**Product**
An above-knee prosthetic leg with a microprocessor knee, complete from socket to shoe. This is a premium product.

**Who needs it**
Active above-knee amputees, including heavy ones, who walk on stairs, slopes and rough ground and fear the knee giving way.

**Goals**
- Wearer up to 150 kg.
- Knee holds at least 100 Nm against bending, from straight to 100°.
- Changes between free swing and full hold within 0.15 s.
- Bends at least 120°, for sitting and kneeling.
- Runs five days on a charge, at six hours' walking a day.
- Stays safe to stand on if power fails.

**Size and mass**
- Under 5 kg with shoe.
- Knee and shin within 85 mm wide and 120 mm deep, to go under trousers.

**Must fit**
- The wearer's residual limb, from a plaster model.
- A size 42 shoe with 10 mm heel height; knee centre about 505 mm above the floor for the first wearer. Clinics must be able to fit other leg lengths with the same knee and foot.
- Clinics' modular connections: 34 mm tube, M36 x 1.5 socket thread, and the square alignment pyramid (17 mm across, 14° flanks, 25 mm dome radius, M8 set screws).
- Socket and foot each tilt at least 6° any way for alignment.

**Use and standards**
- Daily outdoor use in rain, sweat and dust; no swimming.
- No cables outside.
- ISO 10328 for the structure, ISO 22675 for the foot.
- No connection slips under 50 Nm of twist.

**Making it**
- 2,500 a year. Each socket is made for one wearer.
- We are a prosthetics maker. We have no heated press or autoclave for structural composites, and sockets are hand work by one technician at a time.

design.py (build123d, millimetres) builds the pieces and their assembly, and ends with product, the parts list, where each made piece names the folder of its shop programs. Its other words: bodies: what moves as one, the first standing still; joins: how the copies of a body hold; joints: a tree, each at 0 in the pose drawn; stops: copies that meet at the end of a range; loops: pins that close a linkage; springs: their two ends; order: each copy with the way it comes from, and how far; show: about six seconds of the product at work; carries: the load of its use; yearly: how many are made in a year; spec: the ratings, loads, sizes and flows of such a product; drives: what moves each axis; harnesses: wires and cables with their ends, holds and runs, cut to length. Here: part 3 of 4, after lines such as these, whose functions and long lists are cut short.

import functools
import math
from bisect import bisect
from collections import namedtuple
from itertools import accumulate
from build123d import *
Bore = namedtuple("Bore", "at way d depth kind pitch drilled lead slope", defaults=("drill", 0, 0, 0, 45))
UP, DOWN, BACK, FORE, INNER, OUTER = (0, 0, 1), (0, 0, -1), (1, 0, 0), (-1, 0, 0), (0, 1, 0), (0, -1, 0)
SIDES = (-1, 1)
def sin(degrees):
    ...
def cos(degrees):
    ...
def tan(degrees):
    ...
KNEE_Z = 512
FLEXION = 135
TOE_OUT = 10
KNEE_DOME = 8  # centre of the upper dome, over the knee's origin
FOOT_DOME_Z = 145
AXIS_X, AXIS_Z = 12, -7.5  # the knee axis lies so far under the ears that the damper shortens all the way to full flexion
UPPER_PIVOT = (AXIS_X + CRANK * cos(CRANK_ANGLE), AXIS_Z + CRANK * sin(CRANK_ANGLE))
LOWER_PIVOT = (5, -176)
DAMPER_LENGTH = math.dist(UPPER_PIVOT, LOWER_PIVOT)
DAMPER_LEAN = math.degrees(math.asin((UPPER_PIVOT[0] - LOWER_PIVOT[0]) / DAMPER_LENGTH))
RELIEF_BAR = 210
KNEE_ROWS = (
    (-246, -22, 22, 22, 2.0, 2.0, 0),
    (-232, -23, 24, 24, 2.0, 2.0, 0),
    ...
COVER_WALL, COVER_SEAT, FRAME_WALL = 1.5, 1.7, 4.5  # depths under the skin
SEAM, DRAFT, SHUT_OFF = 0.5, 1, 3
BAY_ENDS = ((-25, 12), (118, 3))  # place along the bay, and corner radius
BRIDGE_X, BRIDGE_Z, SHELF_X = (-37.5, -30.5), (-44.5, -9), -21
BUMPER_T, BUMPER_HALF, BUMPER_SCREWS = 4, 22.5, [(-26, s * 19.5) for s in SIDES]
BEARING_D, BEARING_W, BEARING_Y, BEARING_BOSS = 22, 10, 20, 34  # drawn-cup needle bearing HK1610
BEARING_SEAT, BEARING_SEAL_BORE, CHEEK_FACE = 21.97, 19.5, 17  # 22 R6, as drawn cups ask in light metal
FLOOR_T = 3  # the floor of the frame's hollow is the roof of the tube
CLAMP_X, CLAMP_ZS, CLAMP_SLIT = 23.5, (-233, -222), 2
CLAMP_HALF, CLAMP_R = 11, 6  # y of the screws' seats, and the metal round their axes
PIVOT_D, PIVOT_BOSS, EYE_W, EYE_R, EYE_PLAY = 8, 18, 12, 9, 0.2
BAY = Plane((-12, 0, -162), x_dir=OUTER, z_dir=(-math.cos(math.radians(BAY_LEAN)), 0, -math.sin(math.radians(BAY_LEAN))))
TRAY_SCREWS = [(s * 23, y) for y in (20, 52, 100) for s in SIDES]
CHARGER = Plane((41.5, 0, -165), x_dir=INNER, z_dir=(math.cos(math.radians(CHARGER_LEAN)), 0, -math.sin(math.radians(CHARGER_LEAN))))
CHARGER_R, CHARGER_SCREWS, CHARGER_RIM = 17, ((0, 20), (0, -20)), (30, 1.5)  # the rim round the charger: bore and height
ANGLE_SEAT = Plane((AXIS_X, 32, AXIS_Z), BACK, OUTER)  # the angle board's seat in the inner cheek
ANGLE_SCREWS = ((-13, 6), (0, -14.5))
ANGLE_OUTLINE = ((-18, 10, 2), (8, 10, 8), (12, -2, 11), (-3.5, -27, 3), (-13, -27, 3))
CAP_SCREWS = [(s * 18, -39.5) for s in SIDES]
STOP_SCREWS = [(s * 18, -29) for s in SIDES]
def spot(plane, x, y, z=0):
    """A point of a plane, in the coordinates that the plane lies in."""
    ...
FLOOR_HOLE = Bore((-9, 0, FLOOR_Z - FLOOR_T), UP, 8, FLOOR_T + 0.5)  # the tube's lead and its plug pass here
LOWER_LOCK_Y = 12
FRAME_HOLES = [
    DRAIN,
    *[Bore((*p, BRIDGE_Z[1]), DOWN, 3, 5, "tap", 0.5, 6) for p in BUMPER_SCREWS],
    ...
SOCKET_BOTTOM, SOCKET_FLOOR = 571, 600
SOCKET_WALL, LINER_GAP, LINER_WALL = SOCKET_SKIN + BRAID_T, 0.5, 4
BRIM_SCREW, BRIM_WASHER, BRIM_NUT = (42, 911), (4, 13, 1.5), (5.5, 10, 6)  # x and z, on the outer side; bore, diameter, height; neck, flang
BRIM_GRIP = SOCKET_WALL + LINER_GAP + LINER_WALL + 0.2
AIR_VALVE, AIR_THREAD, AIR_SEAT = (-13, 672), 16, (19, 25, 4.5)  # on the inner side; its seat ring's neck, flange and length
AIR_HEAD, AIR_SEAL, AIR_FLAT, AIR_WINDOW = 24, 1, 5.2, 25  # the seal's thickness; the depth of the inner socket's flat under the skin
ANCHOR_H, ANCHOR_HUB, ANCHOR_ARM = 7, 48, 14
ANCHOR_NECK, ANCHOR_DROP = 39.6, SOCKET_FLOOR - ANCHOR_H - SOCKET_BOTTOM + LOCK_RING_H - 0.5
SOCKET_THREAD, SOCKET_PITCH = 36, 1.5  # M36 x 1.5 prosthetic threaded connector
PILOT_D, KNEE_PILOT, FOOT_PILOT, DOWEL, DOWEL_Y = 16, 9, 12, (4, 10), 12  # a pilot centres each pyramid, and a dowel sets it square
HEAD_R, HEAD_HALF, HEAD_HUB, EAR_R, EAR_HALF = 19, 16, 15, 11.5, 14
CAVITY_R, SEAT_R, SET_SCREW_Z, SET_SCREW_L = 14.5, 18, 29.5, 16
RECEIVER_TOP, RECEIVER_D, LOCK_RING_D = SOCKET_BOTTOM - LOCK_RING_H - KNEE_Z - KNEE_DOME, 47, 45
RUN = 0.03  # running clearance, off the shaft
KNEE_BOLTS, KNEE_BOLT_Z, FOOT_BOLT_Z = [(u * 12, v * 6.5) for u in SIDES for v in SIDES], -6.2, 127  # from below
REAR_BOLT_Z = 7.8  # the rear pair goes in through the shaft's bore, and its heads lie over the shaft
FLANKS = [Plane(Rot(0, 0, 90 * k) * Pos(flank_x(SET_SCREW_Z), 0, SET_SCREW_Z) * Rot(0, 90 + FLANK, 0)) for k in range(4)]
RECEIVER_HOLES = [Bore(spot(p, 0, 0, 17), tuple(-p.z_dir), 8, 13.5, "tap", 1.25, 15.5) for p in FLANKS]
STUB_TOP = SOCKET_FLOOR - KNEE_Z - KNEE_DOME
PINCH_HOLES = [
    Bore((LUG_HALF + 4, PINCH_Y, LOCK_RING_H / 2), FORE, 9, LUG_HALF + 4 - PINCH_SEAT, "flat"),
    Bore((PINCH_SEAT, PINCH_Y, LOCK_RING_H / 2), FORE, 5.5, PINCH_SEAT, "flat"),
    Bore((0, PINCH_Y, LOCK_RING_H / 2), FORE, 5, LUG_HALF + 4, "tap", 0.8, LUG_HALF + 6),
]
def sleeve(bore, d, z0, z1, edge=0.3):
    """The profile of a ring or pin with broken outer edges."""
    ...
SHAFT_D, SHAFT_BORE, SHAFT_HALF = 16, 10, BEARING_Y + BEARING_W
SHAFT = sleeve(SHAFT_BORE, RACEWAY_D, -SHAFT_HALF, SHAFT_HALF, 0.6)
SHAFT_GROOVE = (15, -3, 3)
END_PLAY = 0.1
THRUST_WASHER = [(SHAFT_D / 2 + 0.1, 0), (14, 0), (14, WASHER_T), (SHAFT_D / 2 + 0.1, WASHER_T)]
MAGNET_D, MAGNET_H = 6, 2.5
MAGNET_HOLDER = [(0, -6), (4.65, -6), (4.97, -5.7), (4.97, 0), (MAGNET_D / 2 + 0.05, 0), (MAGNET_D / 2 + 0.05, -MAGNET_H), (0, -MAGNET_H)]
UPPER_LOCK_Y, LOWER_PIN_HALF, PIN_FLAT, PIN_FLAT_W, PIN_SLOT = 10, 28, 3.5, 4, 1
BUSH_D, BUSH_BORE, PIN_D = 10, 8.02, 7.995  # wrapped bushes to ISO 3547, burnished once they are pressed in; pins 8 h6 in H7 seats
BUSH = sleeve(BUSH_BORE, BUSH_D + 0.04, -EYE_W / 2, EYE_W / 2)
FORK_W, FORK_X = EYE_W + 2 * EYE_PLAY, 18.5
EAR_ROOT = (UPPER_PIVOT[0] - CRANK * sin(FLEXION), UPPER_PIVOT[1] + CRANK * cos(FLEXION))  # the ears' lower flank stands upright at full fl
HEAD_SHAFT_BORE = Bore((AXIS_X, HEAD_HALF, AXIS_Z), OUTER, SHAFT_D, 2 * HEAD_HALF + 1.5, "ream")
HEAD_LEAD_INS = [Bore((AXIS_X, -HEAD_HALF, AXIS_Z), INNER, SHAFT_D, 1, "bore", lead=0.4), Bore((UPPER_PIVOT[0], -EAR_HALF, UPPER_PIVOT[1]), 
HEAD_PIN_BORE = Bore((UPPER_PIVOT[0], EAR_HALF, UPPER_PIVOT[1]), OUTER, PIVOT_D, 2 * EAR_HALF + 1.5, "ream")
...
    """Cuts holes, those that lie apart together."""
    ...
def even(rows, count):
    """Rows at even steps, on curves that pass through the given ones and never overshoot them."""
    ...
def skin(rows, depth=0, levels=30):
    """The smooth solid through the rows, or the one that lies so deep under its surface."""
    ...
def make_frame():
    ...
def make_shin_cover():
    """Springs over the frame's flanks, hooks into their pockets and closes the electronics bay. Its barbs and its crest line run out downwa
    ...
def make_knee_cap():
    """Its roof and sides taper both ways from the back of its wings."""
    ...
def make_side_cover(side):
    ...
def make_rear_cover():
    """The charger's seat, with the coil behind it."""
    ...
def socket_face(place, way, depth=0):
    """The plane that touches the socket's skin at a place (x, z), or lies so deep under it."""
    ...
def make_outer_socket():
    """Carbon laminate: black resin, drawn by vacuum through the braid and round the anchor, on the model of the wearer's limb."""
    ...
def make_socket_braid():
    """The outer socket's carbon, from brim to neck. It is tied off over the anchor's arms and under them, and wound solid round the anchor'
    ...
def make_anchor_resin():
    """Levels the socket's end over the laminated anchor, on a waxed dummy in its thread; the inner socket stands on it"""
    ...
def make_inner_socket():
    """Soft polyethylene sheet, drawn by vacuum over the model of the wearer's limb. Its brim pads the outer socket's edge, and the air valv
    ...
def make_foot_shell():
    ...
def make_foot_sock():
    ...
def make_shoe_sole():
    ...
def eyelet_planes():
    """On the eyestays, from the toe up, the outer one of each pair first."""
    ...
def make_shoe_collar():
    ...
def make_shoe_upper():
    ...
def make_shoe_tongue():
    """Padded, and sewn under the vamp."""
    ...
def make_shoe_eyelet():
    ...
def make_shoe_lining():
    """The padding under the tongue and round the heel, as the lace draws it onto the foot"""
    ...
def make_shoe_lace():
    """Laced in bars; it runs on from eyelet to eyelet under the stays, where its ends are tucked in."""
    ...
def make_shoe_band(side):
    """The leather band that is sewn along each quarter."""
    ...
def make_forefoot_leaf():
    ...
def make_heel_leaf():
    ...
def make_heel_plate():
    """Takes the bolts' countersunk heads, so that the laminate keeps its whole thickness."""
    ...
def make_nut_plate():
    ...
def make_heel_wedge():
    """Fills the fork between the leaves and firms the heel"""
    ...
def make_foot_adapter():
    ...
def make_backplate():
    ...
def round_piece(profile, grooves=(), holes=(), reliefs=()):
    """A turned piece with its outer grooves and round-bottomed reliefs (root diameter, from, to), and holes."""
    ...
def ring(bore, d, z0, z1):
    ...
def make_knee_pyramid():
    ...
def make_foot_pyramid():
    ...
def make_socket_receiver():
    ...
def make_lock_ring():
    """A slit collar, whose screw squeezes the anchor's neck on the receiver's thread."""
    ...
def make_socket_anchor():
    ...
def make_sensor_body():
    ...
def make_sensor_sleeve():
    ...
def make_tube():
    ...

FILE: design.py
# ======== Knee joint


def head_outline(plane, with_ear):
    with BuildSketch(plane) as sketch:
        Circle(HEAD_R)
        with Locations((AXIS_X, AXIS_Z)):
            Circle(HEAD_HUB)
        add(outline(Plane.XY, NOSE))
        if with_ear:
            add(belt(Plane.XY, [(*EAR_ROOT, EAR_R), (*UPPER_PIVOT, EAR_R)]))
        offset(amount=6.5)
        offset(amount=-6.5)
    return sketch.sketch


def make_knee_head():
    with BuildPart() as head:
        extrude(head_outline(Plane.XZ.offset(HEAD_HALF), False), 2 * HEAD_HALF, dir=INNER)
        extrude(head_outline(Plane.XZ.offset(EAR_HALF), True), 2 * EAR_HALF, dir=INNER)
        across(((FORK_X, -30), (50, -30), (50, 30), (FORK_X, 30)), FORK_W / 2, Mode.SUBTRACT)
        for x, z in NOSE_STEPS:
            across(((-40, -30), (x, -30), (x, z), (-40, z)), HEAD_HALF, Mode.SUBTRACT)
        extrude(belt(Plane.XY, [(0, 0, NOSE_R), (20, 0, NOSE_R)]), 30, both=True, mode=Mode.INTERSECT)
        pierce((0, 0, HEAD_R), UP, 2 * FLANGE_SEAT_R, EAR_R)
        machine(HEAD_SHAFT_BORE, HEAD_PIN_BORE, *HEAD_LEAD_INS, *HEAD_SEAT, *HEAD_BOLT_HOLES, LOCK_COUNTERBORE, *HEAD_LOCKS)
    return head.part


def bumper_outline():
    return panel(Plane.XY, -NOSE_R - 2, SHELF_X, -BUMPER_HALF, BUMPER_HALF, 1)


BUMPER_HOLES = [Bore((*p, BUMPER_T), DOWN, 3.2, BUMPER_T + 1) for p in BUMPER_SCREWS]


def make_extension_bumper():
    """Takes the shank's swing and the straightening moment of stance, 37 mm in front of the knee axis"""
    with BuildPart() as bumper:
        extrude(bumper_outline(), BUMPER_T, dir=UP)
        machine(*BUMPER_HOLES)
    return bumper.part


def make_knee_shaft():
    return round_piece(SHAFT, [SHAFT_GROOVE])


def make_thrust_washer():
    return round_piece(THRUST_WASHER)


def make_magnet_holder():
    return round_piece(MAGNET_HOLDER)


def pin_centre(half):
    return Bore((0, 0, -half), UP, 4, 3)


def pivot_pin(half, lock):
    """Its lock screw bears on a flat that lies off the thrust line; the slot in the inner end turns the flat toward the screw."""
    with BuildPart() as pin:
        add(round_piece(sleeve(0, PIN_D, -half, half, 0.5), holes=[pin_centre(half)]))
        extrude(panel(Plane.XZ, PIN_FLAT, PIVOT_D, lock - PIN_FLAT_W / 2, lock + PIN_FLAT_W / 2, 0.5), PIVOT_D, both=True, mode=Mode.SUBTRACT)
        extrude(panel(Plane.XZ, -PIN_SLOT / 2, PIN_SLOT / 2, half - PIN_SLOT, half), PIVOT_D, both=True, mode=Mode.SUBTRACT)
    return pin.part


def make_upper_pin():
    return pivot_pin(EAR_HALF, UPPER_LOCK_Y)


def make_lower_pin():
    return pivot_pin(LOWER_PIN_HALF, LOWER_LOCK_Y)


STOP_HOLES = [Bore((y, 0, STOP_T), DOWN, *size) for size in ((3.4, STOP_T + 1), (6, STOP_T - STOP_FLOOR, "flat")) for y, _ in STOP_SCREWS]


def stop_outline():
    return panel(Plane.XY, -STOP_HALF, STOP_HALF, -STOP_H / 2, STOP_H / 2, 2)


def make_flexion_stop():
    """The head's ears land on it at full flexion; a thicker block shortens the range"""
    with BuildPart() as stop:
        extrude(stop_outline(), STOP_REACH, dir=UP)
        for s in SIDES:
            across(((s * EAR_HALF, STOP_T), (s * STOP_HALF, STOP_T), (s * STOP_HALF, STOP_REACH), (s * EAR_HALF, STOP_REACH)), STOP_H, Mode.SUBTRACT)
        machine(*STOP_HOLES)
    return stop.part


# ======== Damper


def barrel_outline(plane, grow=0):
    """The barrel with the rib that holds the riser."""
    return belt(plane, [(0, 0, BARREL_D / 2), (VALVE_X, 0, RIB_R)], grow)


def foot_outline(plane, ear=4):
    """The reservoir's barrel, with the ears for the lower eye's screws."""
    return belt(plane, [circle for p in EYE_SCREWS for circle in ((0, 0, BLOCK_R), (*p, ear))])


def block_outline(plane):
    return belt(plane, [(0, 0, BLOCK_R), (*EYE_SCREWS[0], 4), *BLOCK_REAR, (*EYE_SCREWS[1], 4)])


def make_cylinder():
    with BuildPart() as cylinder:
        extrude(foot_outline(Plane.XY.offset(BARREL[0])), BLOCK_Z[0] - BARREL[0], dir=UP)
        extrude(block_outline(Plane.XY.offset(BLOCK_Z[0])), BLOCK_Z[1] - BLOCK_Z[0], dir=UP)
        extrude(barrel_outline(Plane.XY.offset(BLOCK_Z[1])), RIB_STEP[1] - BLOCK_Z[1], dir=UP)
        add(ring(2 * RIB_STEP[0], 2 * BLOCK_BACK, RIB_TOP, RIB_STEP[1]), mode=Mode.SUBTRACT)
        boss((0, 0, RIB_STEP[1]), UP, BARREL_D, BARREL[1] - RIB_STEP[1])
        machine(*CYLINDER_TOP_HOLES, *COLLAR_SEATS, *LINER_SEATS, RESERVOIR_BORE, *CYLINDER_BOTTOM_HOLES, *CYLINDER_JIG_HOLES, SEAT_LEAD_IN, BORE_LEAD_IN, UPPER_PORT)
    return cylinder.part


def make_rod_guide():
    root, z0, z1 = WIPER_GROOVE
    with BuildPart() as guide:
        add(round_piece(GUIDE, GUIDE_GROOVES, GUIDE_HOLES))
        pierce((0, 0, z0), UP, root, z1 - z0)
    return guide.part


def make_gland_ring():
    return round_piece(GLAND)


def make_piston():
    return round_piece(PISTON, PISTON_GROOVES, PISTON_SPANNER)


def make_piston_rod():
    return round_piece(ROD, holes=[ROD_HOLE], reliefs=[ROD_RELIEF])


def make_rod_eye():
    with BuildPart() as eye:
        add(round_piece(ROD_EYE, reliefs=[STUD_RELIEF]))
        Box(30, EYE_W, 50, mode=Mode.INTERSECT)
        machine(EYE_BORE)
    return eye.part


EYE_SIDE = ((-EYE_R, EYE_FLANGE), (-EYE_R, -EYE_R, EYE_R), (EYE_R, -EYE_R, EYE_R), (EYE_R, EYE_FLANGE))
EYE_PILOT, EYE_EAR = RESERVOIR_D - 0.05, 5


def make_lower_eye():
    """Closes the spring room, stops the reservoir piston and carries the gauges that measure the knee moment."""
    with BuildPart() as eye:
        across(EYE_SIDE, EYE_W / 2)
        extrude(foot_outline(Plane.XY.offset(EYE_FLANGE), EYE_EAR), BARREL[0] - EYE_FLANGE, dir=UP)
        turned(sleeve(0, EYE_PILOT, SPRING_Z[0], EYE_TOP))
        add(ring(SPRING_BOSS, SPRING_POCKET, SPRING_Z[0], EYE_TOP), mode=Mode.SUBTRACT)
        machine(EYE_BORE, SPRING_VENT, *EYE_SCREW_HOLES)
    return eye.part


def make_reservoir_piston():
    return round_piece(RESERVOIR_PISTON, [RESERVOIR_GROOVE])


def make_reservoir_spring():
    outer = RESERVOIR_SPRING["outer"]
    return ring(outer - 2 * RESERVOIR_SPRING["wire"], outer, 0, RESERVOIR_SPRING["fitted_length"])


def meter_floor():
    """Three points on the floor of a metering slot, from inside its window to where it has run out."""
    (first, last), points = METER_TURNS, []
    for turn in (first + 3, (first + last) / 2, last + 5):
        r, angle = SPOOL_R - METER_DEPTH * (last - turn) / (last - first), first / 2 - turn
        points.append(Vector(r * cos(angle), r * sin(angle)))
    return points


def make_valve_spool():
    """Oil enters by two opposed windows in swing, by their metering slots in stance, and leaves down the bore."""
    deep, middle, end = meter_floor()
    mouth = deep + (SPOOL_R, 0)
    slot = [(deep, middle, end), (end, end * 2), (end * 2, mouth), (mouth, deep)]
    with BuildPart() as spool:
        add(round_piece(headed(0, SPOOL_R, SPOOL_Z[0], COLLAR_Z, SPOOL_Z[1]), [SPOOL_GROOVE], [SPOOL_BORE, SPOOL_WINDOW]))
        for turn in (0, 180):
            extrude(sketch_of(Plane.XY.offset(PORT_Z).rotated((0, 0, turn)), slot), METER_W / 2, both=True, mode=Mode.SUBTRACT)
        extrude(panel(Plane.XY.offset(SPOOL_Z[1]), -COLLAR_D, COLLAR_D, -SLOT_W / 2, SLOT_W / 2), SLOT_DEPTH, dir=DOWN, mode=Mode.SUBTRACT)
        with BuildSketch(Plane.XY.offset(COLLAR_Z)):
            SlotArc(Edge.make_three_point_arc(*NOTCH_PATH), NOTCH_W)
        extrude(amount=COLLAR_H, dir=UP, mode=Mode.SUBTRACT)
    return spool.part


def key_notch(plane):
    x, y = NOTCH_PATH[-1]
    return belt(plane, [(x, y, KEY_W / 2), (1.6 * x, 1.6 * y, KEY_W / 2)])


def make_valve_liner():
    """The spool's hardened seat; of the same steel, it keeps the fit when the oil is hot."""
    with BuildPart() as liner:
        add(round_piece(headed(SPOOL_D, (LINER_D + LINER_PRESS) / 2, *LINER_Z), [LINER_GROOVE, LINER_SEAL_GROOVE], [LINER_PORTS, LINER_MOUTH]))
        extrude(key_notch(Plane.XY.offset(LINER_Z[1])), COLLAR_H, dir=UP, mode=Mode.SUBTRACT)
    return liner.part


PLATE_HOLES = [
    *[Bore((VALVE_X, s * VALVE_Y, PLATE_T), DOWN, MOTOR_NOSE, PLATE_T + 1.2, "tap", MOTOR_PITCH, PLATE_T + 2.2) for s in SIDES],
    *[Bore((*p, PLATE_T), DOWN, 2.7, PLATE_T + 1) for p in PLATE_SCREWS],
]


def plate_outline():
    with BuildSketch() as sketch:
        add(belt(Plane.XY, BLOCK_REAR))
        add(barrel_outline(Plane.XY, 0.3), mode=Mode.SUBTRACT)
    return sketch.sketch


def make_motor_plate():
    """Carries both gear motors and keeps the spools in their bores."""
    with BuildPart() as plate:
        extrude(plate_outline(), PLATE_T, dir=UP)
        machine(*PLATE_HOLES, *HOMING_HOLES)
    return plate.part


@functools.cache
def hood(grow):
    """The valve cover's room, or the form that lies so far outside it: a skirt round the valve block, and a cone that closes round the barrel."""
    wires = []
    for z, back, half, n in even(HOOD_ROWS, 24):
        points = []
        for turn in range(-90, 91, 6):
            r = (abs(cos(turn)) ** n + abs(sin(turn)) ** n) ** (-1 / n)
            x = (back + grow) * r * cos(turn)
            points.append(Vector(x, (half + grow + (back + grow - x) * tan(DRAFT)) * r * sin(turn), z))
        reach = [Vector(-HOOD_ROWS[-1][1], s * HOOD_ROWS[-1][1] * tan(DRAFT)) for s in SIDES]
        front = Wire.make_polygon([points[0], points[0] + reach[0], points[-1] + reach[1], points[-1]], close=False)
        wires.append(Wire([Edge.make_spline(points, parameters=list(range(len(points)))), *front.edges()]))
    return Solid.make_loft(wires)


def make_valve_cover():
    """The top of the barrel and the rod guide stand out of its cone as a cap, which is kept low enough for the knee's ears to pass over it"""
    with BuildPart() as cover:
        add(hood(HOOD_WALL))
        across(HOOD_SIDE, 40, Mode.INTERSECT)
        add(hood(0), mode=Mode.SUBTRACT)
        for hole in HOOD_HOLES:
            pierce(hole.at, BACK, 2.9, 4)
    return cover.part


# ======== Electronics


def bulkhead(depth):
    """The floor and both end walls of the electronics bay, out to that depth under the skin, in the bay's coordinates."""
    (low, high), height = TRAY_ENDS, 20
    lean = height * tan(DRAFT)
    side = ((low, 0), (high, 0, BAY_ENDS[1][1]), (high - lean, height), (high - TRAY_T + lean, height), (high - TRAY_T, TRAY_T, 1),
            (low + TRAY_T, TRAY_T, 0.4), (low + TRAY_T - lean, height), (low + lean, height))
    with BuildPart() as walls:
        across([(*spot(BAY, 0, y, z)[::2], *r) for y, z, *r in side], 50)
        add(skin(KNEE_ROWS, depth), mode=Mode.INTERSECT)
    return BAY.location.inverse() * walls.part


LOW_WALL = Plane((0, TRAY_ENDS[0] + (TRAY_T + SEAL_T) / 2, LEAD_Z), BACK, OUTER)
SEAL_HOLES = [Bore((x, 0, 0), UP, LEAD_HOLE[name], SEAL_T, "flat") for name, x in LOW_SOCKETS.items()]


def seal_outline(plane, grow=0.45):
    u, v = (half + grow for half in SEAL_WINDOW)
    return panel(plane, -u, u, -v, v, 2 + grow)


def make_tray():
    """Shuts board and cell off from the damper's open hollow; the shin cover is its lid"""
    with BuildPart() as tray:
        add(bulkhead(TRAY_DEPTH))
        for place in BOARD_SCREWS:
            boss((*place, 0), UP, 6, BOARD_LIFT)
        extrude(panel(Plane.XY, -17, 17, 1, 3), BOARD_LIFT, dir=UP)
        for s in SIDES:
            extrude(panel(Plane.XY, *sorted(s * (CELL[0] / 2 + t) for t in (0.4, 2)), CELL_Y - 18, CELL_Y + 20), 7, dir=UP, taper=DRAFT)
        machine(*[Bore((*p, 0), UP, d, 3, "flat") for d, places in ((2.9, TRAY_SCREWS), (GROMMET_HOLE, GROMMETS)) for p in places])
        extrude(seal_outline(LOW_WALL, 0), SEAL_T, dir=OUTER, mode=Mode.SUBTRACT)
    return tray.part


def make_bay_gasket():
    """Runs round the tray's edge; the shin cover squeezes it by 30 %"""
    with BuildPart() as gasket:
        add(bulkhead(TRAY_DEPTH - GASKET_T))
        add(BAY.location.inverse() * skin(KNEE_ROWS, TRAY_DEPTH), mode=Mode.SUBTRACT)
    return gasket.part


def make_cable_seal():
    """Slit to each hole, laid round the four lower leads and squeezed into the tray's window"""
    with BuildPart() as seal:
        extrude(seal_outline(Plane.XY), SEAL_T, dir=UP)
        machine(*SEAL_HOLES)
        for x in LOW_SOCKETS.values():
            extrude(panel(Plane.XY, x - SEAL_SLIT / 2, x + SEAL_SLIT / 2, 0, 5), SEAL_T, dir=UP, mode=Mode.SUBTRACT)
    return seal.part


def bare_board(points, thickness, screws, d):
    with BuildPart() as board:
        extrude(outline(Plane.XY, points), thickness, dir=UP)
        machine(*[Bore((*p, 0), UP, d, thickness, "flat") for p in screws])
    return board.part


def make_main_board():
    return bare_board(BOARD_OUTLINE, BOARD_T, BOARD_SCREWS, 2.7)


def make_angle_board():
    return bare_board(ANGLE_OUTLINE, SMALL_BOARD_T, ANGLE_SCREWS, 2.2)


def make_tube_board():
    return ring(0, TUBE_BOARD_D, 0, SMALL_BOARD_T)


# ======== Bought parts

EXPANDED = 0.025  # plugs and valve inserts are drawn as their pins spread them
KEYS = {2: 1.5, 2.5: 1.5, 3: 2, 4: 2.5, 8: 5}
CAP_HEADS = {3: (5.5, 2.5), 4: (7, 3), 5: (8.5, 4), 10: (16, 8)}
BUTTON_HEADS = {2: (4, 1.6), 2.5: (4.7, 1.4), 3: (5.7, 1.65), 4: (7.6, 2.2), 8: (14, 4.4)}


def screw(d, length, head, key, key_depth):
    """A screw with the profile of its head and a hexagon socket."""
    edge = min(0.12 * d, 0.6)
    with BuildPart() as part:
        turned([(0, -length), (d / 2 - edge, -length), (d / 2, edge - length), *head, (0, head[-1][1])])
        with BuildSketch(Plane.XY.offset(head[-1][1])):
            RegularPolygon(key / 2, 6, major_radius=False)
        extrude(amount=-key_depth, mode=Mode.SUBTRACT)
    return part.part


def cap_screw(d, length):
    r, key = CAP_HEADS[d][0] / 2, CAP_HEADS[d][1]
    return screw(d, length, [(d / 2, 0), (r, 0), (r, 0.9 * d), (r - 0.08 * d, d)], key, 0.55 * d)


def button_screw(d, length):
    across_head, h = BUTTON_HEADS[d]
    r = across_head / 2
    return screw(d, length, [(d / 2, 0), (r, 0), (r, 0.15 * h), (0.65 * KEYS[d], h, -1.1 * r)], KEYS[d], 0.6 * h)


def set_screw(d, length):
    return screw(d, length, [(d / 2, 0)], d / 2, 0.39 * length)


def sunk_screw(d, length):
    return screw(d, length, [(d / 2, -0.62 * d), (1.12 * d, 0)], 0.6 * d, 0.44 * d)


def lock_nut(d, flats, height):
    with BuildPart() as part:
        with BuildSketch():
            RegularPolygon(flats / 2, 6, major_radius=False)
            Circle(d / 2, mode=Mode.SUBTRACT)
        extrude(amount=height)
        turned([(d / 2, height), (0.75 * d, height), (0.64 * d, height + 0.3 * d), (d / 2, height + 0.3 * d)])
    return part.part


def o_ring(bore, cord):
    with BuildPart() as part:
        Torus((bore + cord) / 2, cord / 2)
    return part.part


def ball(d):
    with BuildPart() as part:
        Sphere(d / 2)
    return part.part


def glide_ring():
    root, z0, z1 = GLIDE_GROOVE
    with BuildPart() as part:
        add(ring(root, BORE_D - RUN, z0 + 0.05, z1 - 0.05))
        across(((-BORE_D, z0), (0, z0), (0, z1), (-BORE_D, z1)), 0.75, Mode.SUBTRACT)
    return part.part


def cartridge():
    """A press-in poppet valve, shut."""
    ends = [Bore((0, 0, z), way, 2.5, 2.5, "flat") for z, way in ((0, UP), (CARTRIDGE_L, DOWN))]
    return round_piece(sleeve(0, CARTRIDGE_D + EXPANDED, 0, CARTRIDGE_L), holes=ends)


def fill_valve():
    """Lets oil in against the reservoir spring, and none out."""
    with BuildPart() as part:
        with BuildSketch(Plane.XY.offset(1)):
            RegularPolygon(3.5, 6, major_radius=False)
        extrude(amount=3)
        turned([(0, -5), (2.5, -5), (2.5, 0), (4, 0), (4, 1), (2, 1), (2, 6), (0, 6)])
    return part.part


def gauge(radius):
    """A foil strain gauge bridge with its solder tabs, bent to a round face on the -x side."""
    with BuildPart() as part:
        turned([(radius, -3), (radius + 0.5, -3), (radius + 0.5, 3), (radius, 3)])
        extrude(panel(Plane.XY, -20, 0, -4, 4), 4, both=True, mode=Mode.INTERSECT)
    return part.part


def motor_case():
    return round_piece([(1.55, 0), (MOTOR_NOSE / 2, 0), (MOTOR_NOSE / 2, PLATE_T), (MOTOR_D / 2, PLATE_T), (MOTOR_D / 2, PLATE_T + MOTOR_L - 0.5),
                        (MOTOR_D / 2 - 0.5, PLATE_T + MOTOR_L), (0, PLATE_T + MOTOR_L), (0, 8), (1.55, 8)])


def motor_shaft():
    with BuildPart() as shaft:
        boss((0, 0, 7.95), DOWN, 3, 10.55)
        for s in SIDES:
            extrude(panel(Plane.XY, -2, 2, *sorted((s * (SLOT_W - BLADE_PLAY) / 2, s * 2))), 3, dir=DOWN, mode=Mode.SUBTRACT)
    return shaft.part


def cell():
    with BuildPart() as part:
        Box(*CELL, align=(Align.CENTER, Align.CENTER, Align.MIN))
        fillet(part.edges().filter_by(Axis.Y), 3)
    return part.part

def air_valve():
    r, head, tip = AIR_THREAD / 2, AIR_HEAD / 2, -AIR_SEAL - LINER_WALL
    return round_piece([(0, tip), (r, tip), (r, 0), (head, 0), (head, 8), (head - 1.5, 10), (6, 10), (5.5, 12.5), (0, 12.5)])


def sleeve_nut(d, neck, flange, length):
    return round_piece([(d / 2, -0.8), (flange / 2 - 0.5, -0.8), (flange / 2, 0), (neck / 2, 0), (neck / 2, length), (d / 2, length)])


def split_grommet(hole, wall):
    return round_piece(sleeve(1.5, hole + 1.6, -0.8, wall + 0.8), [(hole, 0, wall)])


# ======== Assembly

KNEE = Pos(0, 0, KNEE_Z)
HINGE = KNEE * Pos(AXIS_X, 0, AXIS_Z)
THIGH = KNEE * Pos(0, 0, KNEE_DOME)
FOOT = Rot(0, 0, TOE_OUT)
ANKLE = FOOT * Pos(0, 0, FOOT_DOME_Z)
DAMPER = KNEE * Pos(LOWER_PIVOT[0], 0, LOWER_PIVOT[1]) * Rot(0, DAMPER_LEAN, 0)
ROD_END = DAMPER * Pos(0, 0, DAMPER_LENGTH)
# The flexion valve, then the extension valve, each with its window open
VALVES = [DAMPER * axis for axis in VALVE_AXES]
ON_BAY, ON_CHARGER, ON_CHEEK = KNEE * BAY.location, KNEE * CHARGER.location, KNEE * ANGLE_SEAT.offset(-SMALL_BOARD_T).location
ON_BRIDGE = KNEE * Plane((BRIDGE_X[1], 0, STOP_SCREWS[0][1]), INNER, BACK).location
ON_LEAF = FOOT * Plane.YZ.offset(LEAF_BACK).location
SET_SCREWS = [centre * flank.location * Pos(0, 0, SET_SCREW_L) for centre in (ANKLE, THIGH) for flank in FLANKS]
INWARD, FLIPPED = Rot(-90, 0, 0), Rot(180, 0, 0)
MOMENT_GAUGE_X = -12.2  # under the lower eye's flange, which bends alike in push and pull
CARTRIDGE_Z = WALL_Z[1] - CARTRIDGE_L - 0.15
# All three open upward: two refill the lower chamber, one the upper. The relief valve opens downward.
CHECK_VALVES = [*[(*p, CARTRIDGE_Z) for p in CARTRIDGES[:2]], (VALVE_X, 0, RISER_SEAT_Z - CARTRIDGE_L + 0.15)]


def in_hole(hole, depth=0):
    """The place of a screw or plug so deep in a hole, with z pointing out of it."""
    way = Vector(hole.way).normalized()
    return Plane(Vector(hole.at) + way * depth, z_dir=-way).location


if __name__ == "__main__":
    screw_face, valve_face = socket_face(BRIM_SCREW, OUTER).location, socket_face(AIR_VALVE, INNER, AIR_FLAT).location
    bush, spool, washer, bearing = round_piece(BUSH), make_valve_spool(), make_thrust_washer(), round_piece(sleeve(SHAFT_D + 0.025, BEARING_D, 0, BEARING_W, 0.6))
    motor, output, check_valve, plug = motor_case(), motor_shaft(), cartridge(), ring(0, PLUG_D + EXPANDED, -PLUG_L, 0)
    liner, spool_seal, bearing_seal, ankle_gauge = make_valve_liner(), o_ring(3.2, 1), o_ring(SHAFT_D, 2), gauge(SPIGOT_R)
    alignment_screw, pin_screw, clamp_screw, stop_screw = set_screw(8, SET_SCREW_L), set_screw(4, 6), cap_screw(5, 25), cap_screw(3, 5)
    long_screw, short_screw, small_screw = button_screw(2.5, 8), button_screw(2.5, 6), button_screw(2, 5)
    adapter_bolt, lap_bolt, lap_nut = button_screw(8, 25), sunk_screw(6, 30), lock_nut(6, 10, 5.2)
    knee_bolt, eye_screw, bumper_screw = cap_screw(5, 30), cap_screw(4, 12), button_screw(3, 8)
    homing_pin, dowel = (round_piece(sleeve(0, d, 0, length, d / 10)) for d, length in (HOMING_PIN, DOWEL))
    spool_washer, liner_seal = ring(*SPOOL_WASHER[:2], -SPOOL_WASHER[2], 0), o_ring(LINER_SEAL_GROOVE[0], 1)
    grommet, eyelet = split_grommet(GROMMET_HOLE, TRAY_T), make_shoe_eyelet()
    cheeks = [HINGE * Rot(-90 * s, 0, 0) for s in SIDES]
    assembly = Compound(children=[
        FOOT * make_shoe_sole(),  # Shoe sole-1
        FOOT * make_shoe_upper(),  # Shoe upper-1
        FOOT * make_shoe_lining(),  # Shoe lining-1
        FOOT * make_shoe_band(-1),  # Shoe outer band-1
        FOOT * make_shoe_band(1),  # Shoe inner band-1
        FOOT * make_shoe_collar(),  # Shoe collar-1
        FOOT * make_shoe_tongue(),  # Shoe tongue-1
        *[FOOT * plane.location * eyelet for plane in eyelet_planes()],  # Shoe eyelet
        FOOT * make_shoe_lace(),  # Shoe lace-1
        FOOT * make_foot_shell(),  # Foot shell-1
        FOOT * make_foot_sock(),  # Foot sock-1
        FOOT * make_forefoot_leaf(),  # Forefoot leaf-1
        FOOT * make_heel_leaf(),  # Heel leaf-1
        FOOT * make_heel_wedge(),  # Heel wedge-1
        FOOT * LAP.location * Pos(LAP_X, 0, -HEEL_T[0]) * FLIPPED * make_heel_plate(),  # Heel plate-1
        FOOT * LAP.location * Pos(LAP_X, 0, LEAF_T[2]) * make_nut_plate(),  # Nut plate-1
        *[FOOT * in_hole(hole, -HEEL_PLATE_T) * lap_bolt for hole in HEEL_HOLES],  # Leaf bolt
        *[FOOT * LAP.location * Pos(*p, LEAF_T[2] + NUT_PLATE_T) * lap_nut for p in LAP_BOLTS],  # Leaf nut
        FOOT * make_foot_adapter(),  # Foot adapter-1
        ON_LEAF * make_backplate(),  # Backplate-1
        *[ON_LEAF * Pos(*p, BACKPLATE_T - BACKPLATE_SINK) * adapter_bolt for p in ADAPTER_BOLTS],  # Adapter bolt
        ANKLE * make_foot_pyramid(),  # Foot pyramid-1
        FOOT * in_hole(ADAPTER_SEAT[1], 6) * dowel,  # Pyramid dowel-1
        FOOT * Pos(0, 0, FOOT_BOLT_Z) * FLIPPED * cap_screw(10, 30),  # Foot bolt-1
        *[place * alignment_screw for place in SET_SCREWS],  # Alignment screw
        ANKLE * make_sensor_body(),  # Sensor body-1
        *[ANKLE * Rot(0, 0, turn) * Pos(0, 0, GAUGE_Z) * ankle_gauge for turn in (0, 180)],  # Ankle gauge
        ANKLE * Pos(0, 0, TUBE_BOARD_Z) * make_tube_board(),  # Tube board-1
        ANKLE * make_sensor_sleeve(),  # Sensor sleeve-1
        ANKLE * Pos(0, 0, (SLEEVE_Z[1] + SPIGOT_Z[0]) / 2) * o_ring(*SLEEVE_SEAL),  # Sleeve seal-1
        FOOT * Pos(0, 0, TUBE_Z) * make_tube(),  # Tube-1
        KNEE * Pos(*FLOOR_HOLE.at) * split_grommet(FLOOR_HOLE.d, FLOOR_T),  # Tube plug-1
        KNEE * make_frame(),  # Frame-1
        *[KNEE * Pos(CLAMP_X, CLAMP_HALF, z) * INWARD * clamp_screw for z in CLAMP_ZS],  # Clamp screw
        *[place * Pos(0, 0, BEARING_Y) * bearing for place in cheeks],  # Needle bearing
        *[place * Pos(0, 0, (CHEEK_FACE + BEARING_Y) / 2) * bearing_seal for place in cheeks],  # Bearing seal
        *[place * Pos(0, 0, HEAD_HALF + END_PLAY) * washer for place in cheeks],  # Thrust washer
        ON_BRIDGE * make_flexion_stop(),  # Flexion stop-1
        *[ON_BRIDGE * Pos(y, 0, STOP_FLOOR) * stop_screw for y, _ in STOP_SCREWS],  # Stop screw
        KNEE * Pos(0, 0, BRIDGE_Z[1]) * make_extension_bumper(),  # Extension bumper-1
        *[KNEE * Pos(*p, NOSE_Z) * bumper_screw for p in BUMPER_SCREWS],  # Bumper screw
        KNEE * make_knee_head(),  # Knee head-1
        HINGE * INWARD * make_knee_shaft(),  # Knee shaft-1
        KNEE * in_hole(HEAD_LOCKS[0], LOCK_REACH - SHAFT_GROOVE[0] / 2 - 20) * set_screw(6, 20),  # Shaft screw-1
        HINGE * INWARD * Pos(0, 0, SHAFT_HALF) * make_magnet_holder(),  # Magnet holder-1
        HINGE * INWARD * Pos(0, 0, SHAFT_HALF - MAGNET_H) * round_piece(sleeve(0, MAGNET_D, 0, MAGNET_H, 0.2)),  # Angle magnet-1
        THIGH * make_knee_pyramid(),  # Knee pyramid-1
        KNEE * in_hole(HEAD_SEAT[1], 6) * dowel,  # Pyramid dowel-2
        *[KNEE * Pos(*p, KNEE_BOLT_Z) * FLIPPED * knee_bolt for p in KNEE_BOLTS[:2]],  # Knee bolt
        *[KNEE * Pos(*p, REAR_BOLT_Z) * FLIPPED * cap_screw(5, 16) for p in KNEE_BOLTS[2:]],  # Rear knee bolt
        KNEE * Pos(UPPER_PIVOT[0], 0, UPPER_PIVOT[1]) * INWARD * Rot(0, 0, FLEXION - 90) * make_upper_pin(),  # Upper pin-1
        KNEE * Pos(LOWER_PIVOT[0], 0, LOWER_PIVOT[1]) * INWARD * Rot(0, 0, 180) * make_lower_pin(),  # Lower pin-1
        KNEE * in_hole(FRAME_HOLES[-1], PIVOT_BOSS / 2 - PIN_FLAT - 6) * pin_screw,  # Pin screw-1
        KNEE * in_hole(HEAD_LOCKS[1], EAR_R - PIN_FLAT - 6) * pin_screw,  # Pin screw-2
        DAMPER * make_cylinder(),  # Cylinder-1
        DAMPER * make_lower_eye(),  # Lower eye-1
        *[DAMPER * Pos(*p, EYE_SCREW_Z) * FLIPPED * eye_screw for p in EYE_SCREWS],  # Eye screw
        DAMPER * Pos(MOMENT_GAUGE_X, 0, EYE_FLANGE - 0.25) * Box(6, 8, 0.5),  # Knee moment gauge-1
        *[place * INWARD * bush for place in (DAMPER, ROD_END)],  # Pivot bush
        DAMPER * make_reservoir_piston(),  # Reservoir piston-1
        DAMPER * Pos(0, 0, SPRING_Z[0]) * make_reservoir_spring(),  # Reservoir spring-1
        DAMPER * make_rod_guide(),  # Rod guide-1
        DAMPER * make_gland_ring(),  # Gland ring-1
        DAMPER * make_piston(),  # Piston-1
        DAMPER * glide_ring(),  # Glide ring-1
        DAMPER * make_piston_rod(),  # Piston rod-1
        ROD_END * make_rod_eye(),  # Rod eye-1
        DAMPER * Pos(0, 0, RESERVOIR_SEAL_Z) * o_ring(25, 1.5),  # Reservoir seal-1
        DAMPER * ring(PISTON_GROOVES[0][0] - 2 * SLIPPER_SQUEEZE, BORE_D, PISTON_SEAL_Z - 1, PISTON_SEAL_Z + 1),  # Piston seal-1
        DAMPER * Pos(0, 0, GUIDE_SEAL_Z) * o_ring(22, 1.5),  # Guide seal-1
        DAMPER * ring(ROD_D - RUN, ROD_SEAL_GROOVE[0] + 2 * SLIPPER_SQUEEZE, ROD_SEAL_Z - 1, ROD_SEAL_Z + 1),  # Rod seal-1
        DAMPER * in_hole(BLEED_PORT, BLEED_BALL_DEPTH) * ball(BLEED_BALL),  # Bleed ball-1
        DAMPER * in_hole(BLEED_PORT, BLEED_BALL_DEPTH - BLEED_BALL / 2 - BLEED_SCREW_L) * set_screw(BLEED_PORT.d, BLEED_SCREW_L),  # Bleed screw-1
        DAMPER * round_piece(WIPER),  # Wiper-1
        *[DAMPER * Pos(*p) * check_valve for p in CHECK_VALVES],  # Check valve
        DAMPER * Pos(*CARTRIDGES[2], CARTRIDGE_Z) * cartridge(),  # Relief valve-1
        *[DAMPER * in_hole(seat) * plug for seat in PLUG_SEATS],  # Expander plug
        DAMPER * Pos(VALVE_X, 0, BLOCK_Z[0]) * ring(0, RISER_PLUG_D + EXPANDED, 0, RISER_PLUG_L),  # Riser plug-1
        DAMPER * in_hole(FILL_PORT) * fill_valve(),  # Fill valve-1
        *[place * liner for place in VALVES],  # Valve liner
        *[place * Pos(0, 0, LINER_SEAL_Z) * liner_seal for place in VALVES],  # Liner seal
        *[place * spool for place in VALVES],  # Valve spool
        *[place * Pos(0, 0, SPOOL_SEAL_Z) * spool_seal for place in VALVES],  # Spool seal
        *[place * Pos(0, 0, BLOCK_Z[1]) * spool_washer for place in VALVES],  # Spool washer
        DAMPER * Pos(0, 0, BLOCK_Z[1]) * make_motor_plate(),  # Motor plate-1
        *[DAMPER * Pos(0, 0, BLOCK_Z[1]) * in_hole(hole, HOMING_PIN[1]) * homing_pin for hole in HOMING_HOLES],  # Homing pin
        *[DAMPER * Pos(*p, BLOCK_Z[1] + PLATE_T) * long_screw for p in PLATE_SCREWS],  # Plate screw
        *[place * Pos(0, 0, BLOCK_Z[1]) * motor for place in VALVES],  # Valve motor
        *[place * Pos(0, 0, BLOCK_Z[1]) * output for place in VALVES],  # Valve motor shaft
        DAMPER * make_valve_cover(),  # Valve cover-1
        *[DAMPER * in_hole(hole, -HOOD_WALL) * short_screw for hole in HOOD_HOLES],  # Valve cover screw
        ON_CHEEK * make_angle_board(),  # Angle board-1
        *[ON_CHEEK * Pos(*p) * FLIPPED * small_screw for p in ANGLE_SCREWS],  # Angle board screw
        ON_BAY * make_tray(),  # Tray-1
        ON_BAY * make_bay_gasket(),  # Bay gasket-1
        ON_BAY * LOW_WALL.location * make_cable_seal(),  # Cable seal-1
        *[ON_BAY * Pos(*p) * grommet for p in GROMMETS],  # Grommet
        *[ON_BAY * Pos(*p, TRAY_T) * short_screw for p in TRAY_SCREWS[4:]],  # Tray screw
        ON_BAY * Pos(0, 0, BOARD_LIFT) * make_main_board(),  # Main board-1
        *[ON_BAY * Pos(*p, BOARD_LIFT + BOARD_T) * long_screw for p in BOARD_SCREWS],  # Board screw
        ON_BAY * Pos(0, CELL_Y, TRAY_T) * cell(),  # Battery-1
        ON_CHARGER * make_rear_cover(),  # Rear cover-1
        ON_CHARGER * ring(9, COIL_D, COIL_POCKET - 2, COIL_POCKET),  # Charging coil-1
        ON_CHARGER * Pos(0, 0, COIL_POCKET - 2) * round_piece(sleeve(0, 8, 0, 2, 0.2)),  # Charger magnet-1
        *[ON_CHARGER * Pos(*p, 2) * short_screw for p in CHARGER_SCREWS],  # Rear cover screw
        KNEE * make_knee_cap(),  # Knee cap-1
        *[KNEE * Plane((BRIDGE_X[0] - COVER_WALL, *p), z_dir=FORE).location * long_screw for p in CAP_SCREWS],  # Cap screw
        KNEE * make_side_cover(-1),  # Outer side cover-1
        KNEE * make_side_cover(1),  # Inner side cover-1
        KNEE * make_shin_cover(),  # Shin cover-1
        THIGH * make_socket_receiver(),  # Socket receiver-1
        THIGH * Pos(0, 0, RECEIVER_TOP) * make_lock_ring(),  # Lock ring-1
        THIGH * Pos(0, 0, RECEIVER_TOP) * in_hole(PINCH_HOLES[1]) * cap_screw(5, 16),  # Pinch screw-1
        Pos(0, 0, SOCKET_FLOOR - ANCHOR_H) * make_socket_anchor(),  # Socket anchor-1
        Location() * make_outer_socket(),  # Outer socket-1
        Location() * make_socket_braid(),  # Socket braid-1
        Location() * make_anchor_resin(),  # Anchor resin-1
        Location() * make_inner_socket(),  # Inner socket-1
        screw_face * round_piece(sleeve(*BRIM_WASHER[:2], -0.3, BRIM_WASHER[2])),  # Brim washer-1
        screw_face * Pos(0, 0, BRIM_WASHER[2]) * button_screw(4, 8),  # Brim screw-1
        screw_face * Pos(0, 0, -BRIM_GRIP) * sleeve_nut(4, *BRIM_NUT),  # Brim nut-1
        valve_face * ring(AIR_SEAT[0], AIR_HEAD, 0, AIR_SEAL + 0.2),  # Air seal-1
        valve_face * Pos(0, 0, AIR_SEAL) * air_valve(),  # Air valve-1
        valve_face * Pos(0, 0, -LINER_WALL) * sleeve_nut(AIR_THREAD, *AIR_SEAT),  # Seat ring-1
    ])


def at(place, x=0, y=0, z=0):
    """A point of a placed piece, in the product's frame."""
    return list((place * Pos(x, y, z)).position)


def way(place, x, y, z):
    return list(Vector(at(place, x, y, z)) - place.position)


def lead(copy, place, point, out, row):
    return {"on": copy, "by": "lead", "at": at(place, *point), "out": way(place, *out), "row": way(place, *row), "pitch": 1}


def taped(copy, place, point, along):
    return {"by": "tape", "on": copy, "at": at(place, *point), "along": way(place, *along)}


def harness(name, after, unit, socket, via, wires, **holds):
    """Wires (net, size and colour, amps) from a unit to a socket, pin for pin."""
    socket = {"board": "Main board-1"} | socket
    wires = [[net, f"unit.{pin}", f"socket.{pin}", size, amps] for pin, (net, size, amps) in enumerate(wires, 1)]
    return {"name": name, "after": after, "ends": {"unit": unit, "socket": socket}, "holds": holds, "runs": [["unit", *via, "socket"]], "wires": wires}


def fine(colours, amps=0.02, gauge=32):
    return [(net, f"AWG{gauge} flex {colour}", amps) for net, colour in colours.items()]


def bridge(net):
    return fine({"+3V3S": "red", f"{net}_N": "white", f"{net}_P": "green", "GND": "black"})


def sealed(name):
    """A lower lead's hole in the cable seal."""
    return at(ON_BAY * LOW_WALL.location, LOW_SOCKETS[name], 0, SEAL_T / 2)


def inline(out):
    """One half of the plug pair in the tube."""
    return {"on": "Tube-1", "by": "PicoBlade 4", "at": at(KNEE, 11.5, 0, -223), "out": out, "row": INNER}


def coil(z0, z1, turns):
    """The way of a spare loop, round the inside of the tube."""
    count = round(4 * turns)
    return [at(KNEE, 9 * cos(90 * k), 9 * sin(90 * k), z0 + (z1 - z0) * k / count) for k in range(1, count + 1)]


def valve_harness(name, net, k, side, ref):
    """Held down the barrel, with a loop beside the damper's pivot, where it moves least."""
    wires = fine({f"{net}_M1": "brown", f"{net}_M2": "orange"}, 0.3, 30) + fine({"+3V3S": "red", "GND": "black", f"{net}_A": "yellow", f"{net}_B": "blue"})
    via = [40, at(DAMPER, 0, side * 17.5, 99), "upper", 57, "lower", 62, at(ON_BAY, LOW_SOCKETS[net], -19, -2), sealed(net)]
    upper, lower = ((-12, side * 12, z) for z in (82, 25.5))
    holds = {"upper": taped("Cylinder-1", DAMPER, upper, DOWN), "lower": {"tie": "Cylinder-1", "at": at(DAMPER, *lower), "along": way(DAMPER, *DOWN)}}
    return harness(name, "Board screw-4", lead(f"Valve motor-{k}", DAMPER, (14.7, side * 16, 101), FORE, UP), {"ref": ref, "keyed": "by its side and length"}, via, wires, **holds)


def ankle_harness(name, net, k, side, ref):
    turn = ANKLE * Rot(0, 0, 90 - 90 * side) * Pos(0, 0, GAUGE_Z)
    unit = lead(f"Ankle gauge-{k}", turn, (SPIGOT_R + 0.5, 0, 0), (0.3, 0.95, 0), UP)
    via = [88, *[at(turn, *p) for p in ((11.7, 11.7, 0), (4, 16.3, 0), (0, 12.5, 0), (1, 5, 8))]]
    return harness(name, "Tube board-1", unit, {"board": "Tube board-1", "ref": ref, "out": DOWN}, via, bridge(net))


# Rails. VBAT: the cell, 3.0 to 4.2 V, 0.7 A running and 1.7 A at a start, behind its protection and the 2.5 A fuse F1.
# RESERVE: a 0.47 F capacitor, which feeds VBAT through a diode and lets the valves go to stance damping if the cell is cut off.
# +3V3: U5 from VBAT, 60 mA. +3V3S: the sensors' 30 mA of it, switched by Q2, which ramps it up in 3 ms.
# Charging: the coil feeds the Qi receiver U6, which charges the cell with 0.26 A and stops the transmitter when it is full or hot.
# Flexion valve motor: driver U7, 0.75 A stalled, its encoder to U1, both by J6. Extension valve motor: U3 and J7 likewise.
# Knee angle: AS5048B on the bus, J3. Ankle gauges: bridge converter ADS122C04 on the tube board, on the bus, J4. Knee moment gauge: U4, J5, with the damper's thermistor to U1.
BUS = fine({"+3V3S": "red", "GND": "black", "SDA": "blue", "SCL": "yellow"})
HARNESSES = [
    ankle_harness("Front gauge", "FRONT", 1, -1, "J2"),
    ankle_harness("Rear gauge", "REAR", 2, 1, "J3"),
    # The tube's lead stands out of the tube, and the knee's hangs out of the clamp
    harness("Tube", "Tube board-1", inline(DOWN), {"board": "Tube board-1", "ref": "J1"}, [95, *coil(-234, -247, 1.75)], BUS),
    harness("Knee lead", "Board screw-4", inline(UP) | {"mates": "Tube.unit"}, {"ref": "J4"},
            [85, *coil(-213, -199, 1.5), "plug", 30, at(KNEE, -10, 3, -182), sealed("TUBE")], BUS,
            plug={"by": "Tube plug-1", "at": at(KNEE * in_hole(FLOOR_HOLE, FLOOR_T / 2)), "along": UP, "after": "Tube plug-1"}),
    valve_harness("Flexion valve", "FLEX", 1, -1, "J6"),
    valve_harness("Extension valve", "EXT", 2, 1, "J7"),
    harness("Knee moment", "Board screw-4", lead("Knee moment gauge-1", DAMPER, (MOMENT_GAUGE_X, 0, EYE_FLANGE - 0.5), DOWN, INNER),
            {"ref": "J5"}, [36, at(ON_BAY, 2.5, -18, -1), sealed("MOMENT")], bridge("MOMENT") + fine({"OIL": "blue"})),
    harness("Knee angle", "Board screw-4", {"board": "Angle board-1", "ref": "J1"}, {"ref": "J3"},
            [37, at(KNEE, -1, 21, -38), "wall", 66, at(ON_BAY, *GROMMETS[0], -8), at(ON_BAY, *GROMMETS[0], 1), at(ON_BAY, -18, 63, 6)], BUS, wall=taped("Frame-1", KNEE, (-6, 27.9, -62), (-0.2, 0.33, -1))),
    harness("Charger", "@charger seat", lead("Charging coil-1", ON_CHARGER, (-7, 0, COIL_POCKET - 2), (-0.5, 0, -0.85), INNER), {"ref": "J2", "after": "Board screw-4"},
            [37, "low", 43, "high", 52, at(ON_BAY, *GROMMETS[1], -8), at(ON_BAY, *GROMMETS[1], 1), at(ON_BAY, 18, 63, 6)], [("COIL_A", "AWG30 flex white", 0.4), ("COIL_B", "AWG30 flex grey", 0.4)],
            low=taped("Frame-1", KNEE, (18, -27.7, -152), (-0.7, -0.25, 0.65)), high=taped("Frame-1", KNEE, (0, -31.7, -117), (-0.55, 0, 0.85))),
    harness("Cell", "Battery-1", lead("Battery-1", ON_BAY, (11, CELL_Y - CELL[1] / 2, 7), OUTER, BACK), {"ref": "J1"}, [20, at(ON_BAY, 5, 62, 8)],
            2 * fine({"CELL": "red"}, 0.8, 28) + fine({"NTC": "white"}, gauge=28) + 2 * fine({"GND": "black"}, 0.8, 28)),
]


def copies(name, *numbers):
    return [f"{name}-{k}" for k in numbers or (1, 2)]


def put(names, place=None, side=None, travel=30):
    """A step of the order; a name without a number is the piece's first copy, and side is given in the coordinates of place."""
    step = {"put": [n if n[-1].isdigit() or n[0] == "@" else f"{n}-1" for n in ([names] if isinstance(names, str) else names)]}
    return step | {"from": way(place, *side), "travel": travel} if side else step


def group(name, *steps):
    return {"group": name, "steps": list(steps)}


ALLOY, STEEL, HOUSING = "aluminium 7075-T6", "stainless steel 420", "PC-ABS"
BLACK, SILVER = "#1b1a1c paint", "aluminium"

MADE = {
    "Foot shell": ("TPE", "#cf9d72 plastic"),
    "Heel wedge": ("rubber NR", "black rubber"),
    "Foot adapter": (ALLOY, "#55544f anodised aluminium"),
    "Backplate": (ALLOY, "#18181a anodised aluminium"),
    "Foot pyramid": (STEEL, "stainless steel"),
    "Sensor body": (ALLOY, "#b9b3a6 anodised aluminium"),
    "Sensor sleeve": ("aluminium 6061-T6", SILVER),
    "Tube board": ("FR4", "green plastic"),
    "Tube": (ALLOY, SILVER),
    "Frame": ("aluminium A356", BLACK),
    "Thrust washer": ("acetal (POM)", "white plastic"),
    "Flexion stop": ("acetal (POM)", "black plastic"),
    "Extension bumper": ("TPU", "black rubber"),  # 55 Shore D
    "Knee head": (ALLOY, SILVER),
    "Knee shaft": ("stainless steel 440C", "stainless steel"),  # it lies open in the head's fork
    "Magnet holder": ("brass C360", "brass"),
    "Knee pyramid": (STEEL, "stainless steel"),
    "Upper pin": (STEEL, "stainless steel"),
    "Lower pin": (STEEL, "stainless steel"),
    "Cylinder": (ALLOY, SILVER),
    "Lower eye": (ALLOY, SILVER),
    "Gland ring": ("phosphor bronze", "bronze"),
    "Reservoir piston": (ALLOY, SILVER),
    "Reservoir spring": ("spring steel", "steel"),
    "Rod guide": (ALLOY, SILVER),
    "Piston": (ALLOY, SILVER),
    "Piston rod": ("alloy steel 42CrMo4", "chrome"),
    "Rod eye": (STEEL, "stainless steel"),
    "Valve liner": (STEEL, "stainless steel"),
    "Valve spool": (STEEL, "stainless steel"),
    "Motor plate": ("aluminium 6061-T6", SILVER),
    "Valve cover": (HOUSING, "#a3a39c paint"),
    "Angle board": ("FR4", "green plastic"),
    "Tray": (HOUSING, "dark grey plastic"),
    "Cable seal": ("silicone", "black rubber"),
    "Main board": ("FR4", "green plastic"),
    "Rear cover": (HOUSING, "#2b2a29 paint"),
    "Knee cap": (HOUSING, "#2b2a29 paint"),
    "Outer side cover": (HOUSING, "#131217 paint"),
    "Inner side cover": (HOUSING, "#131217 paint"),
    "Shin cover": ("PA6-GF30", "#5f5a53 paint"),
    "Socket receiver": (ALLOY, "#5a5c68 anodised aluminium"),
    "Lock ring": (STEEL, "stainless steel"),
    "Socket anchor": (ALLOY, SILVER),
    "Outer socket": ("cast polyurethane", "#141416 plastic"),
    "Inner socket": ("LDPE", "#242424 plastic"),
    "Heel plate": (ALLOY, "#18181a anodised aluminium"),
    "Nut plate": (ALLOY, "#18181a anodised aluminium"),
}
STANDARD = {
    "Leaf bolt": "ISO10642 M6x30",
    "Leaf nut": "ISO7040 M6",
    "Adapter bolt": "ISO7380 M8x25",
    "Alignment screw": "ISO4026 M8x16",
    "Clamp screw": "ISO4762 M5x25",
    "Stop screw": "ISO4762 M3x5",
    "Shaft screw": "ISO4026 M6x20",
    "Pin screw": "ISO4026 M4x6",
    "Bleed screw": "ISO4026 M3x4",
    "Bleed ball": "BALL 2.38",  # 3/32 inch
    "Foot bolt": "ISO4762 M10x30",
    "Knee bolt": "ISO4762 M5x30",
    "Rear knee bolt": "ISO4762 M5x16",
    "Pinch screw": "ISO4762 M5x16",
    "Eye screw": "ISO4762 M4x12",
    "Bumper screw": "ISO7380 M3x8",
    "Pyramid dowel": "ISO2338 4x10",
    "Homing pin": "ISO2338 2x8",
    "Plate screw": "ISO7380 M2.5x8",
    "Board screw": "ISO7380 M2.5x8",
    "Cap screw": "ISO7380 M2.5x8",
    "Valve cover screw": "ISO7380 M2.5x6",
    "Tray screw": "ISO7380 M2.5x6",
    "Rear cover screw": "ISO7380 M2.5x6",
    "Angle board screw": "ISO7045 M2x5",
    "Brim screw": "ISO7380 M4x8",
    "Angle magnet": "MAGNET 6x2.5",  # magnetised across its diameter
    "Charger magnet": "MAGNET 8x2",
    "Sleeve seal": "ORING 29x3",
    "Bearing seal": "ORING 16x2",  # keeps the grease in
    "Reservoir seal": "ORING 25x1.5",
    "Spool seal": "ORING 3.2x1",
    "Liner seal": "ORING 6.5x1",
}
SHOE = "low skate shoe, left, size 42"
SPRING_FOOT = "carbon laminate spring foot, size 26, for 150 kg, tested to ISO 10328 and ISO 22675"
GEARMOTOR = "DC gear motor 10 mm 3 V 1 W 4 ohm, planetary 64:1, with magnetic encoder"
UNITS = {  # what it is, material, finish, grams
    "Shoe sole": (SHOE, "rubber", "#e6e4e6 plastic", 300),
    "Shoe upper": (SHOE, "fabric", "#121211 fabric", 62),
    "Shoe collar": (SHOE, "foam", "#26272a plastic", 7),
    "Shoe tongue": (SHOE, "fabric", "#1c1c1b fabric", 8),
    "Shoe eyelet": (SHOE, "brass", "#3a3a3c paint", 0.2),
    "Shoe lining": (SHOE, "foam", "#121211 fabric", 15),
    "Shoe outer band": (SHOE, "leather", "#eeeeea paint", 2),
    "Shoe inner band": (SHOE, "leather", "#eeeeea paint", 2),
    "Shoe lace": (SHOE, "fabric", "#eeeeea fabric", 5),
    "Foot sock": ("polyethylene fibre foot sock, size 26", "fabric", "#151515 fabric", 15),
    "Forefoot leaf": (SPRING_FOOT, "carbon fibre", BLACK, 170),
    "Heel leaf": (SPRING_FOOT, "carbon fibre", BLACK, 45),
    "Ankle gauge": ("foil strain gauge, full bridge 1 kohm, 8 x 6, with leads", "plastic", "#b9772a plastic", 0.2),
    "Knee moment gauge": ("foil strain gauge, full Poisson bridge 1 kohm, 8 x 6, with 10 kohm thermistor and leads", "plastic", "#b9772a plastic", 0.2),
    "Needle bearing": ("drawn-cup needle bearing HK1610, 16 x 22 x 10", "steel", "steel", 10),
    "Pivot bush": ("wrapped plain bush 8 x 10 x 12, PTFE-lined bronze, runs dry, 140 MPa moving", "bronze", "bronze", 2.8),
    "Glide ring": ("split PTFE piston glide ring 24 x 21 x 3", "PTFE", "#6b4a2c plastic", 0.7),
    "Piston seal": ("PTFE-faced NBR slipper seal for pistons, 24 x 19.1 x 2.2, 400 bar", "rubber NBR", "black rubber", 0.5),
    "Rod seal": ("PTFE-faced NBR stepped seal for rods, 10 x 14.9 x 2.2, 400 bar", "rubber NBR", "black rubber", 0.3),
    "Guide seal": ("O-ring 22 x 1.5, NBR 90 Shore A", "rubber NBR", "black rubber", 0.2),
    "Fill valve": ("oil filling nipple M5 with ball check and bonded seal", "stainless steel", "stainless steel", 2),
    "Spool washer": ("PTFE washer 3.2 x 6 x 0.5", "PTFE", "white plastic", 0.02),
    "Wiper": ("snap-in polyurethane rod wiper 10 x 14 x 2.6 / 4.3", "TPU", "black rubber", 0.3),
    "Check valve": ("press-in check valve 5.5 mm, 280 bar", "stainless steel", "stainless steel", 0.8),
    "Relief valve": (f"press-in relief valve 5.5 mm, opens at {RELIEF_BAR} bar", "stainless steel", "stainless steel", 0.8),
    "Expander plug": ("expander sealing plug 4 mm, 350 bar", "stainless steel", "stainless steel", 0.3),
    "Riser plug": ("expander sealing plug 6 mm, 350 bar", "stainless steel", "stainless steel", 0.7),
    "Valve motor": (GEARMOTOR, "steel", "steel", 13),
    "Valve motor shaft": (GEARMOTOR, "steel", "steel", 0.5),
    "Battery": ("lithium-ion cell 103450, 3.7 V 2000 mAh, with protection, thermistor and leads", "plastic", "#2f5fa8 plastic", 40),
    "Charging coil": ("inductive charging receiver coil 24 mm 12 uH 5 V 2 W, on ferrite, with leads", "copper", "copper", 4),
    "Brim nut": ("flanged sleeve nut M4 x 6", "stainless steel", "stainless steel", 1),
    "Brim washer": ("NBR sealing washer 4 x 13 x 1.8", "rubber NBR", "black rubber", 0.2),
    "Air seal": ("silicone sealing washer 19 x 24 x 1.2", "silicone", "black rubber", 0.2),
    "Air valve": ("one-way expulsion valve for suction sockets, 16 mm seat", "ABS", "#c9c9c6 plastic", 5),
    "Seat ring": ("flanged seat ring M16 x 1 for suction sockets", "ABS", "#c9c9c6 plastic", 1),
    "Socket braid": ("braided carbon fibre sleeve for socket lamination, 0.5 mm a ply, by the metre; 1.5 g/cm3 wetted out", "carbon fibre", BLACK, 280),
    "Anchor resin": ("rigid polyurethane casting resin and adhesive for socket anchors, 1.15 g/cm3", "polyurethane resin", "dark grey plastic", 64),
    "Tube plug": ("split silicone grommet for an 8 mm hole in a 3 mm wall", "silicone", "black rubber", 0.3),
    "Grommet": ("split silicone grommet for a 6 mm hole in a 2 mm wall", "silicone", "black rubber", 0.15),
    "Bay gasket": ("self-adhesive closed-cell EPDM foam strip 2 x 1.7", "foam", "black rubber", 0.3),
}
PIECES = {name: {"folder": name.lower().replace(" ", "_"), "material": m, "finish": f} for name, (m, f) in MADE.items()}
PIECES |= {name: {"bought": size} for name, size in STANDARD.items()}
PIECES |= {name: dict(zip(("bought", "material", "finish", "grams"), unit)) for name, unit in UNITS.items()}
for name, size in STANDARD.items():
    if size.startswith("ORING"):
        PIECES[name]["material"] = "rubber NBR"
for name in ("Brim screw", "Bleed screw"):
    PIECES[name]["finish"] = "stainless steel"
for name in ("Shin cover", "Glide ring", "Foot sock"):
    PIECES[name]["flexible"] = True


def thread(male, d, pitch, z0, z1):
    return {"male": male, "d": d, "pitch": pitch, "from": [0, 0, z0], "to": [0, 0, z1]}


def tapped(*holes):
    return [{"male": False, "d": h.d, "pitch": h.pitch, "from": list(h.at), "to": at(in_hole(h, h.depth))} for h in holes if h.kind == "tap"]


THREADS = {
    "Cylinder": tapped(*CYLINDER_TOP_HOLES, *CYLINDER_BOTTOM_HOLES, *CYLINDER_JIG_HOLES),
    "Rod guide": [thread(True, CAP_THREAD, FINE, BARREL[1], BARREL[1] - CAP_THREAD_L), *tapped(BLEED_PORT)],
    "Piston rod": [thread(True, ROD_THREAD, FINE, ROD_Z[0], ROD_TIP), *tapped(ROD_HOLE)],
    "Piston": [thread(False, ROD_THREAD, FINE, HUB_TOP, PISTON_Z[0])],
    "Rod eye": [thread(True, *EYE_STUD[:2], -EYE_NECK, STUD_TIP)],
    "Socket receiver": [thread(True, SOCKET_THREAD, SOCKET_PITCH, RECEIVER_TOP, STUB_TOP), *tapped(*RECEIVER_HOLES)],
    "Socket anchor": [thread(False, SOCKET_THREAD, SOCKET_PITCH, -ANCHOR_DROP, ANCHOR_H)],
    "Valve motor": [thread(True, MOTOR_NOSE, MOTOR_PITCH, PLATE_T, 0)],
    "Brim nut": [thread(False, 4, 0.7, BRIM_NUT[2], -0.8)],
    "Fill valve": [thread(True, FILL_PORT.d, FILL_PORT.pitch, 0, -5)],
    "Air valve": [thread(True, AIR_THREAD, 1, 0, -AIR_SEAL - LINER_WALL)],
    "Seat ring": [thread(False, AIR_THREAD, 1, AIR_SEAT[2], -0.8)],
}
for name, threads in THREADS.items():
    PIECES[name]["threads"] = threads
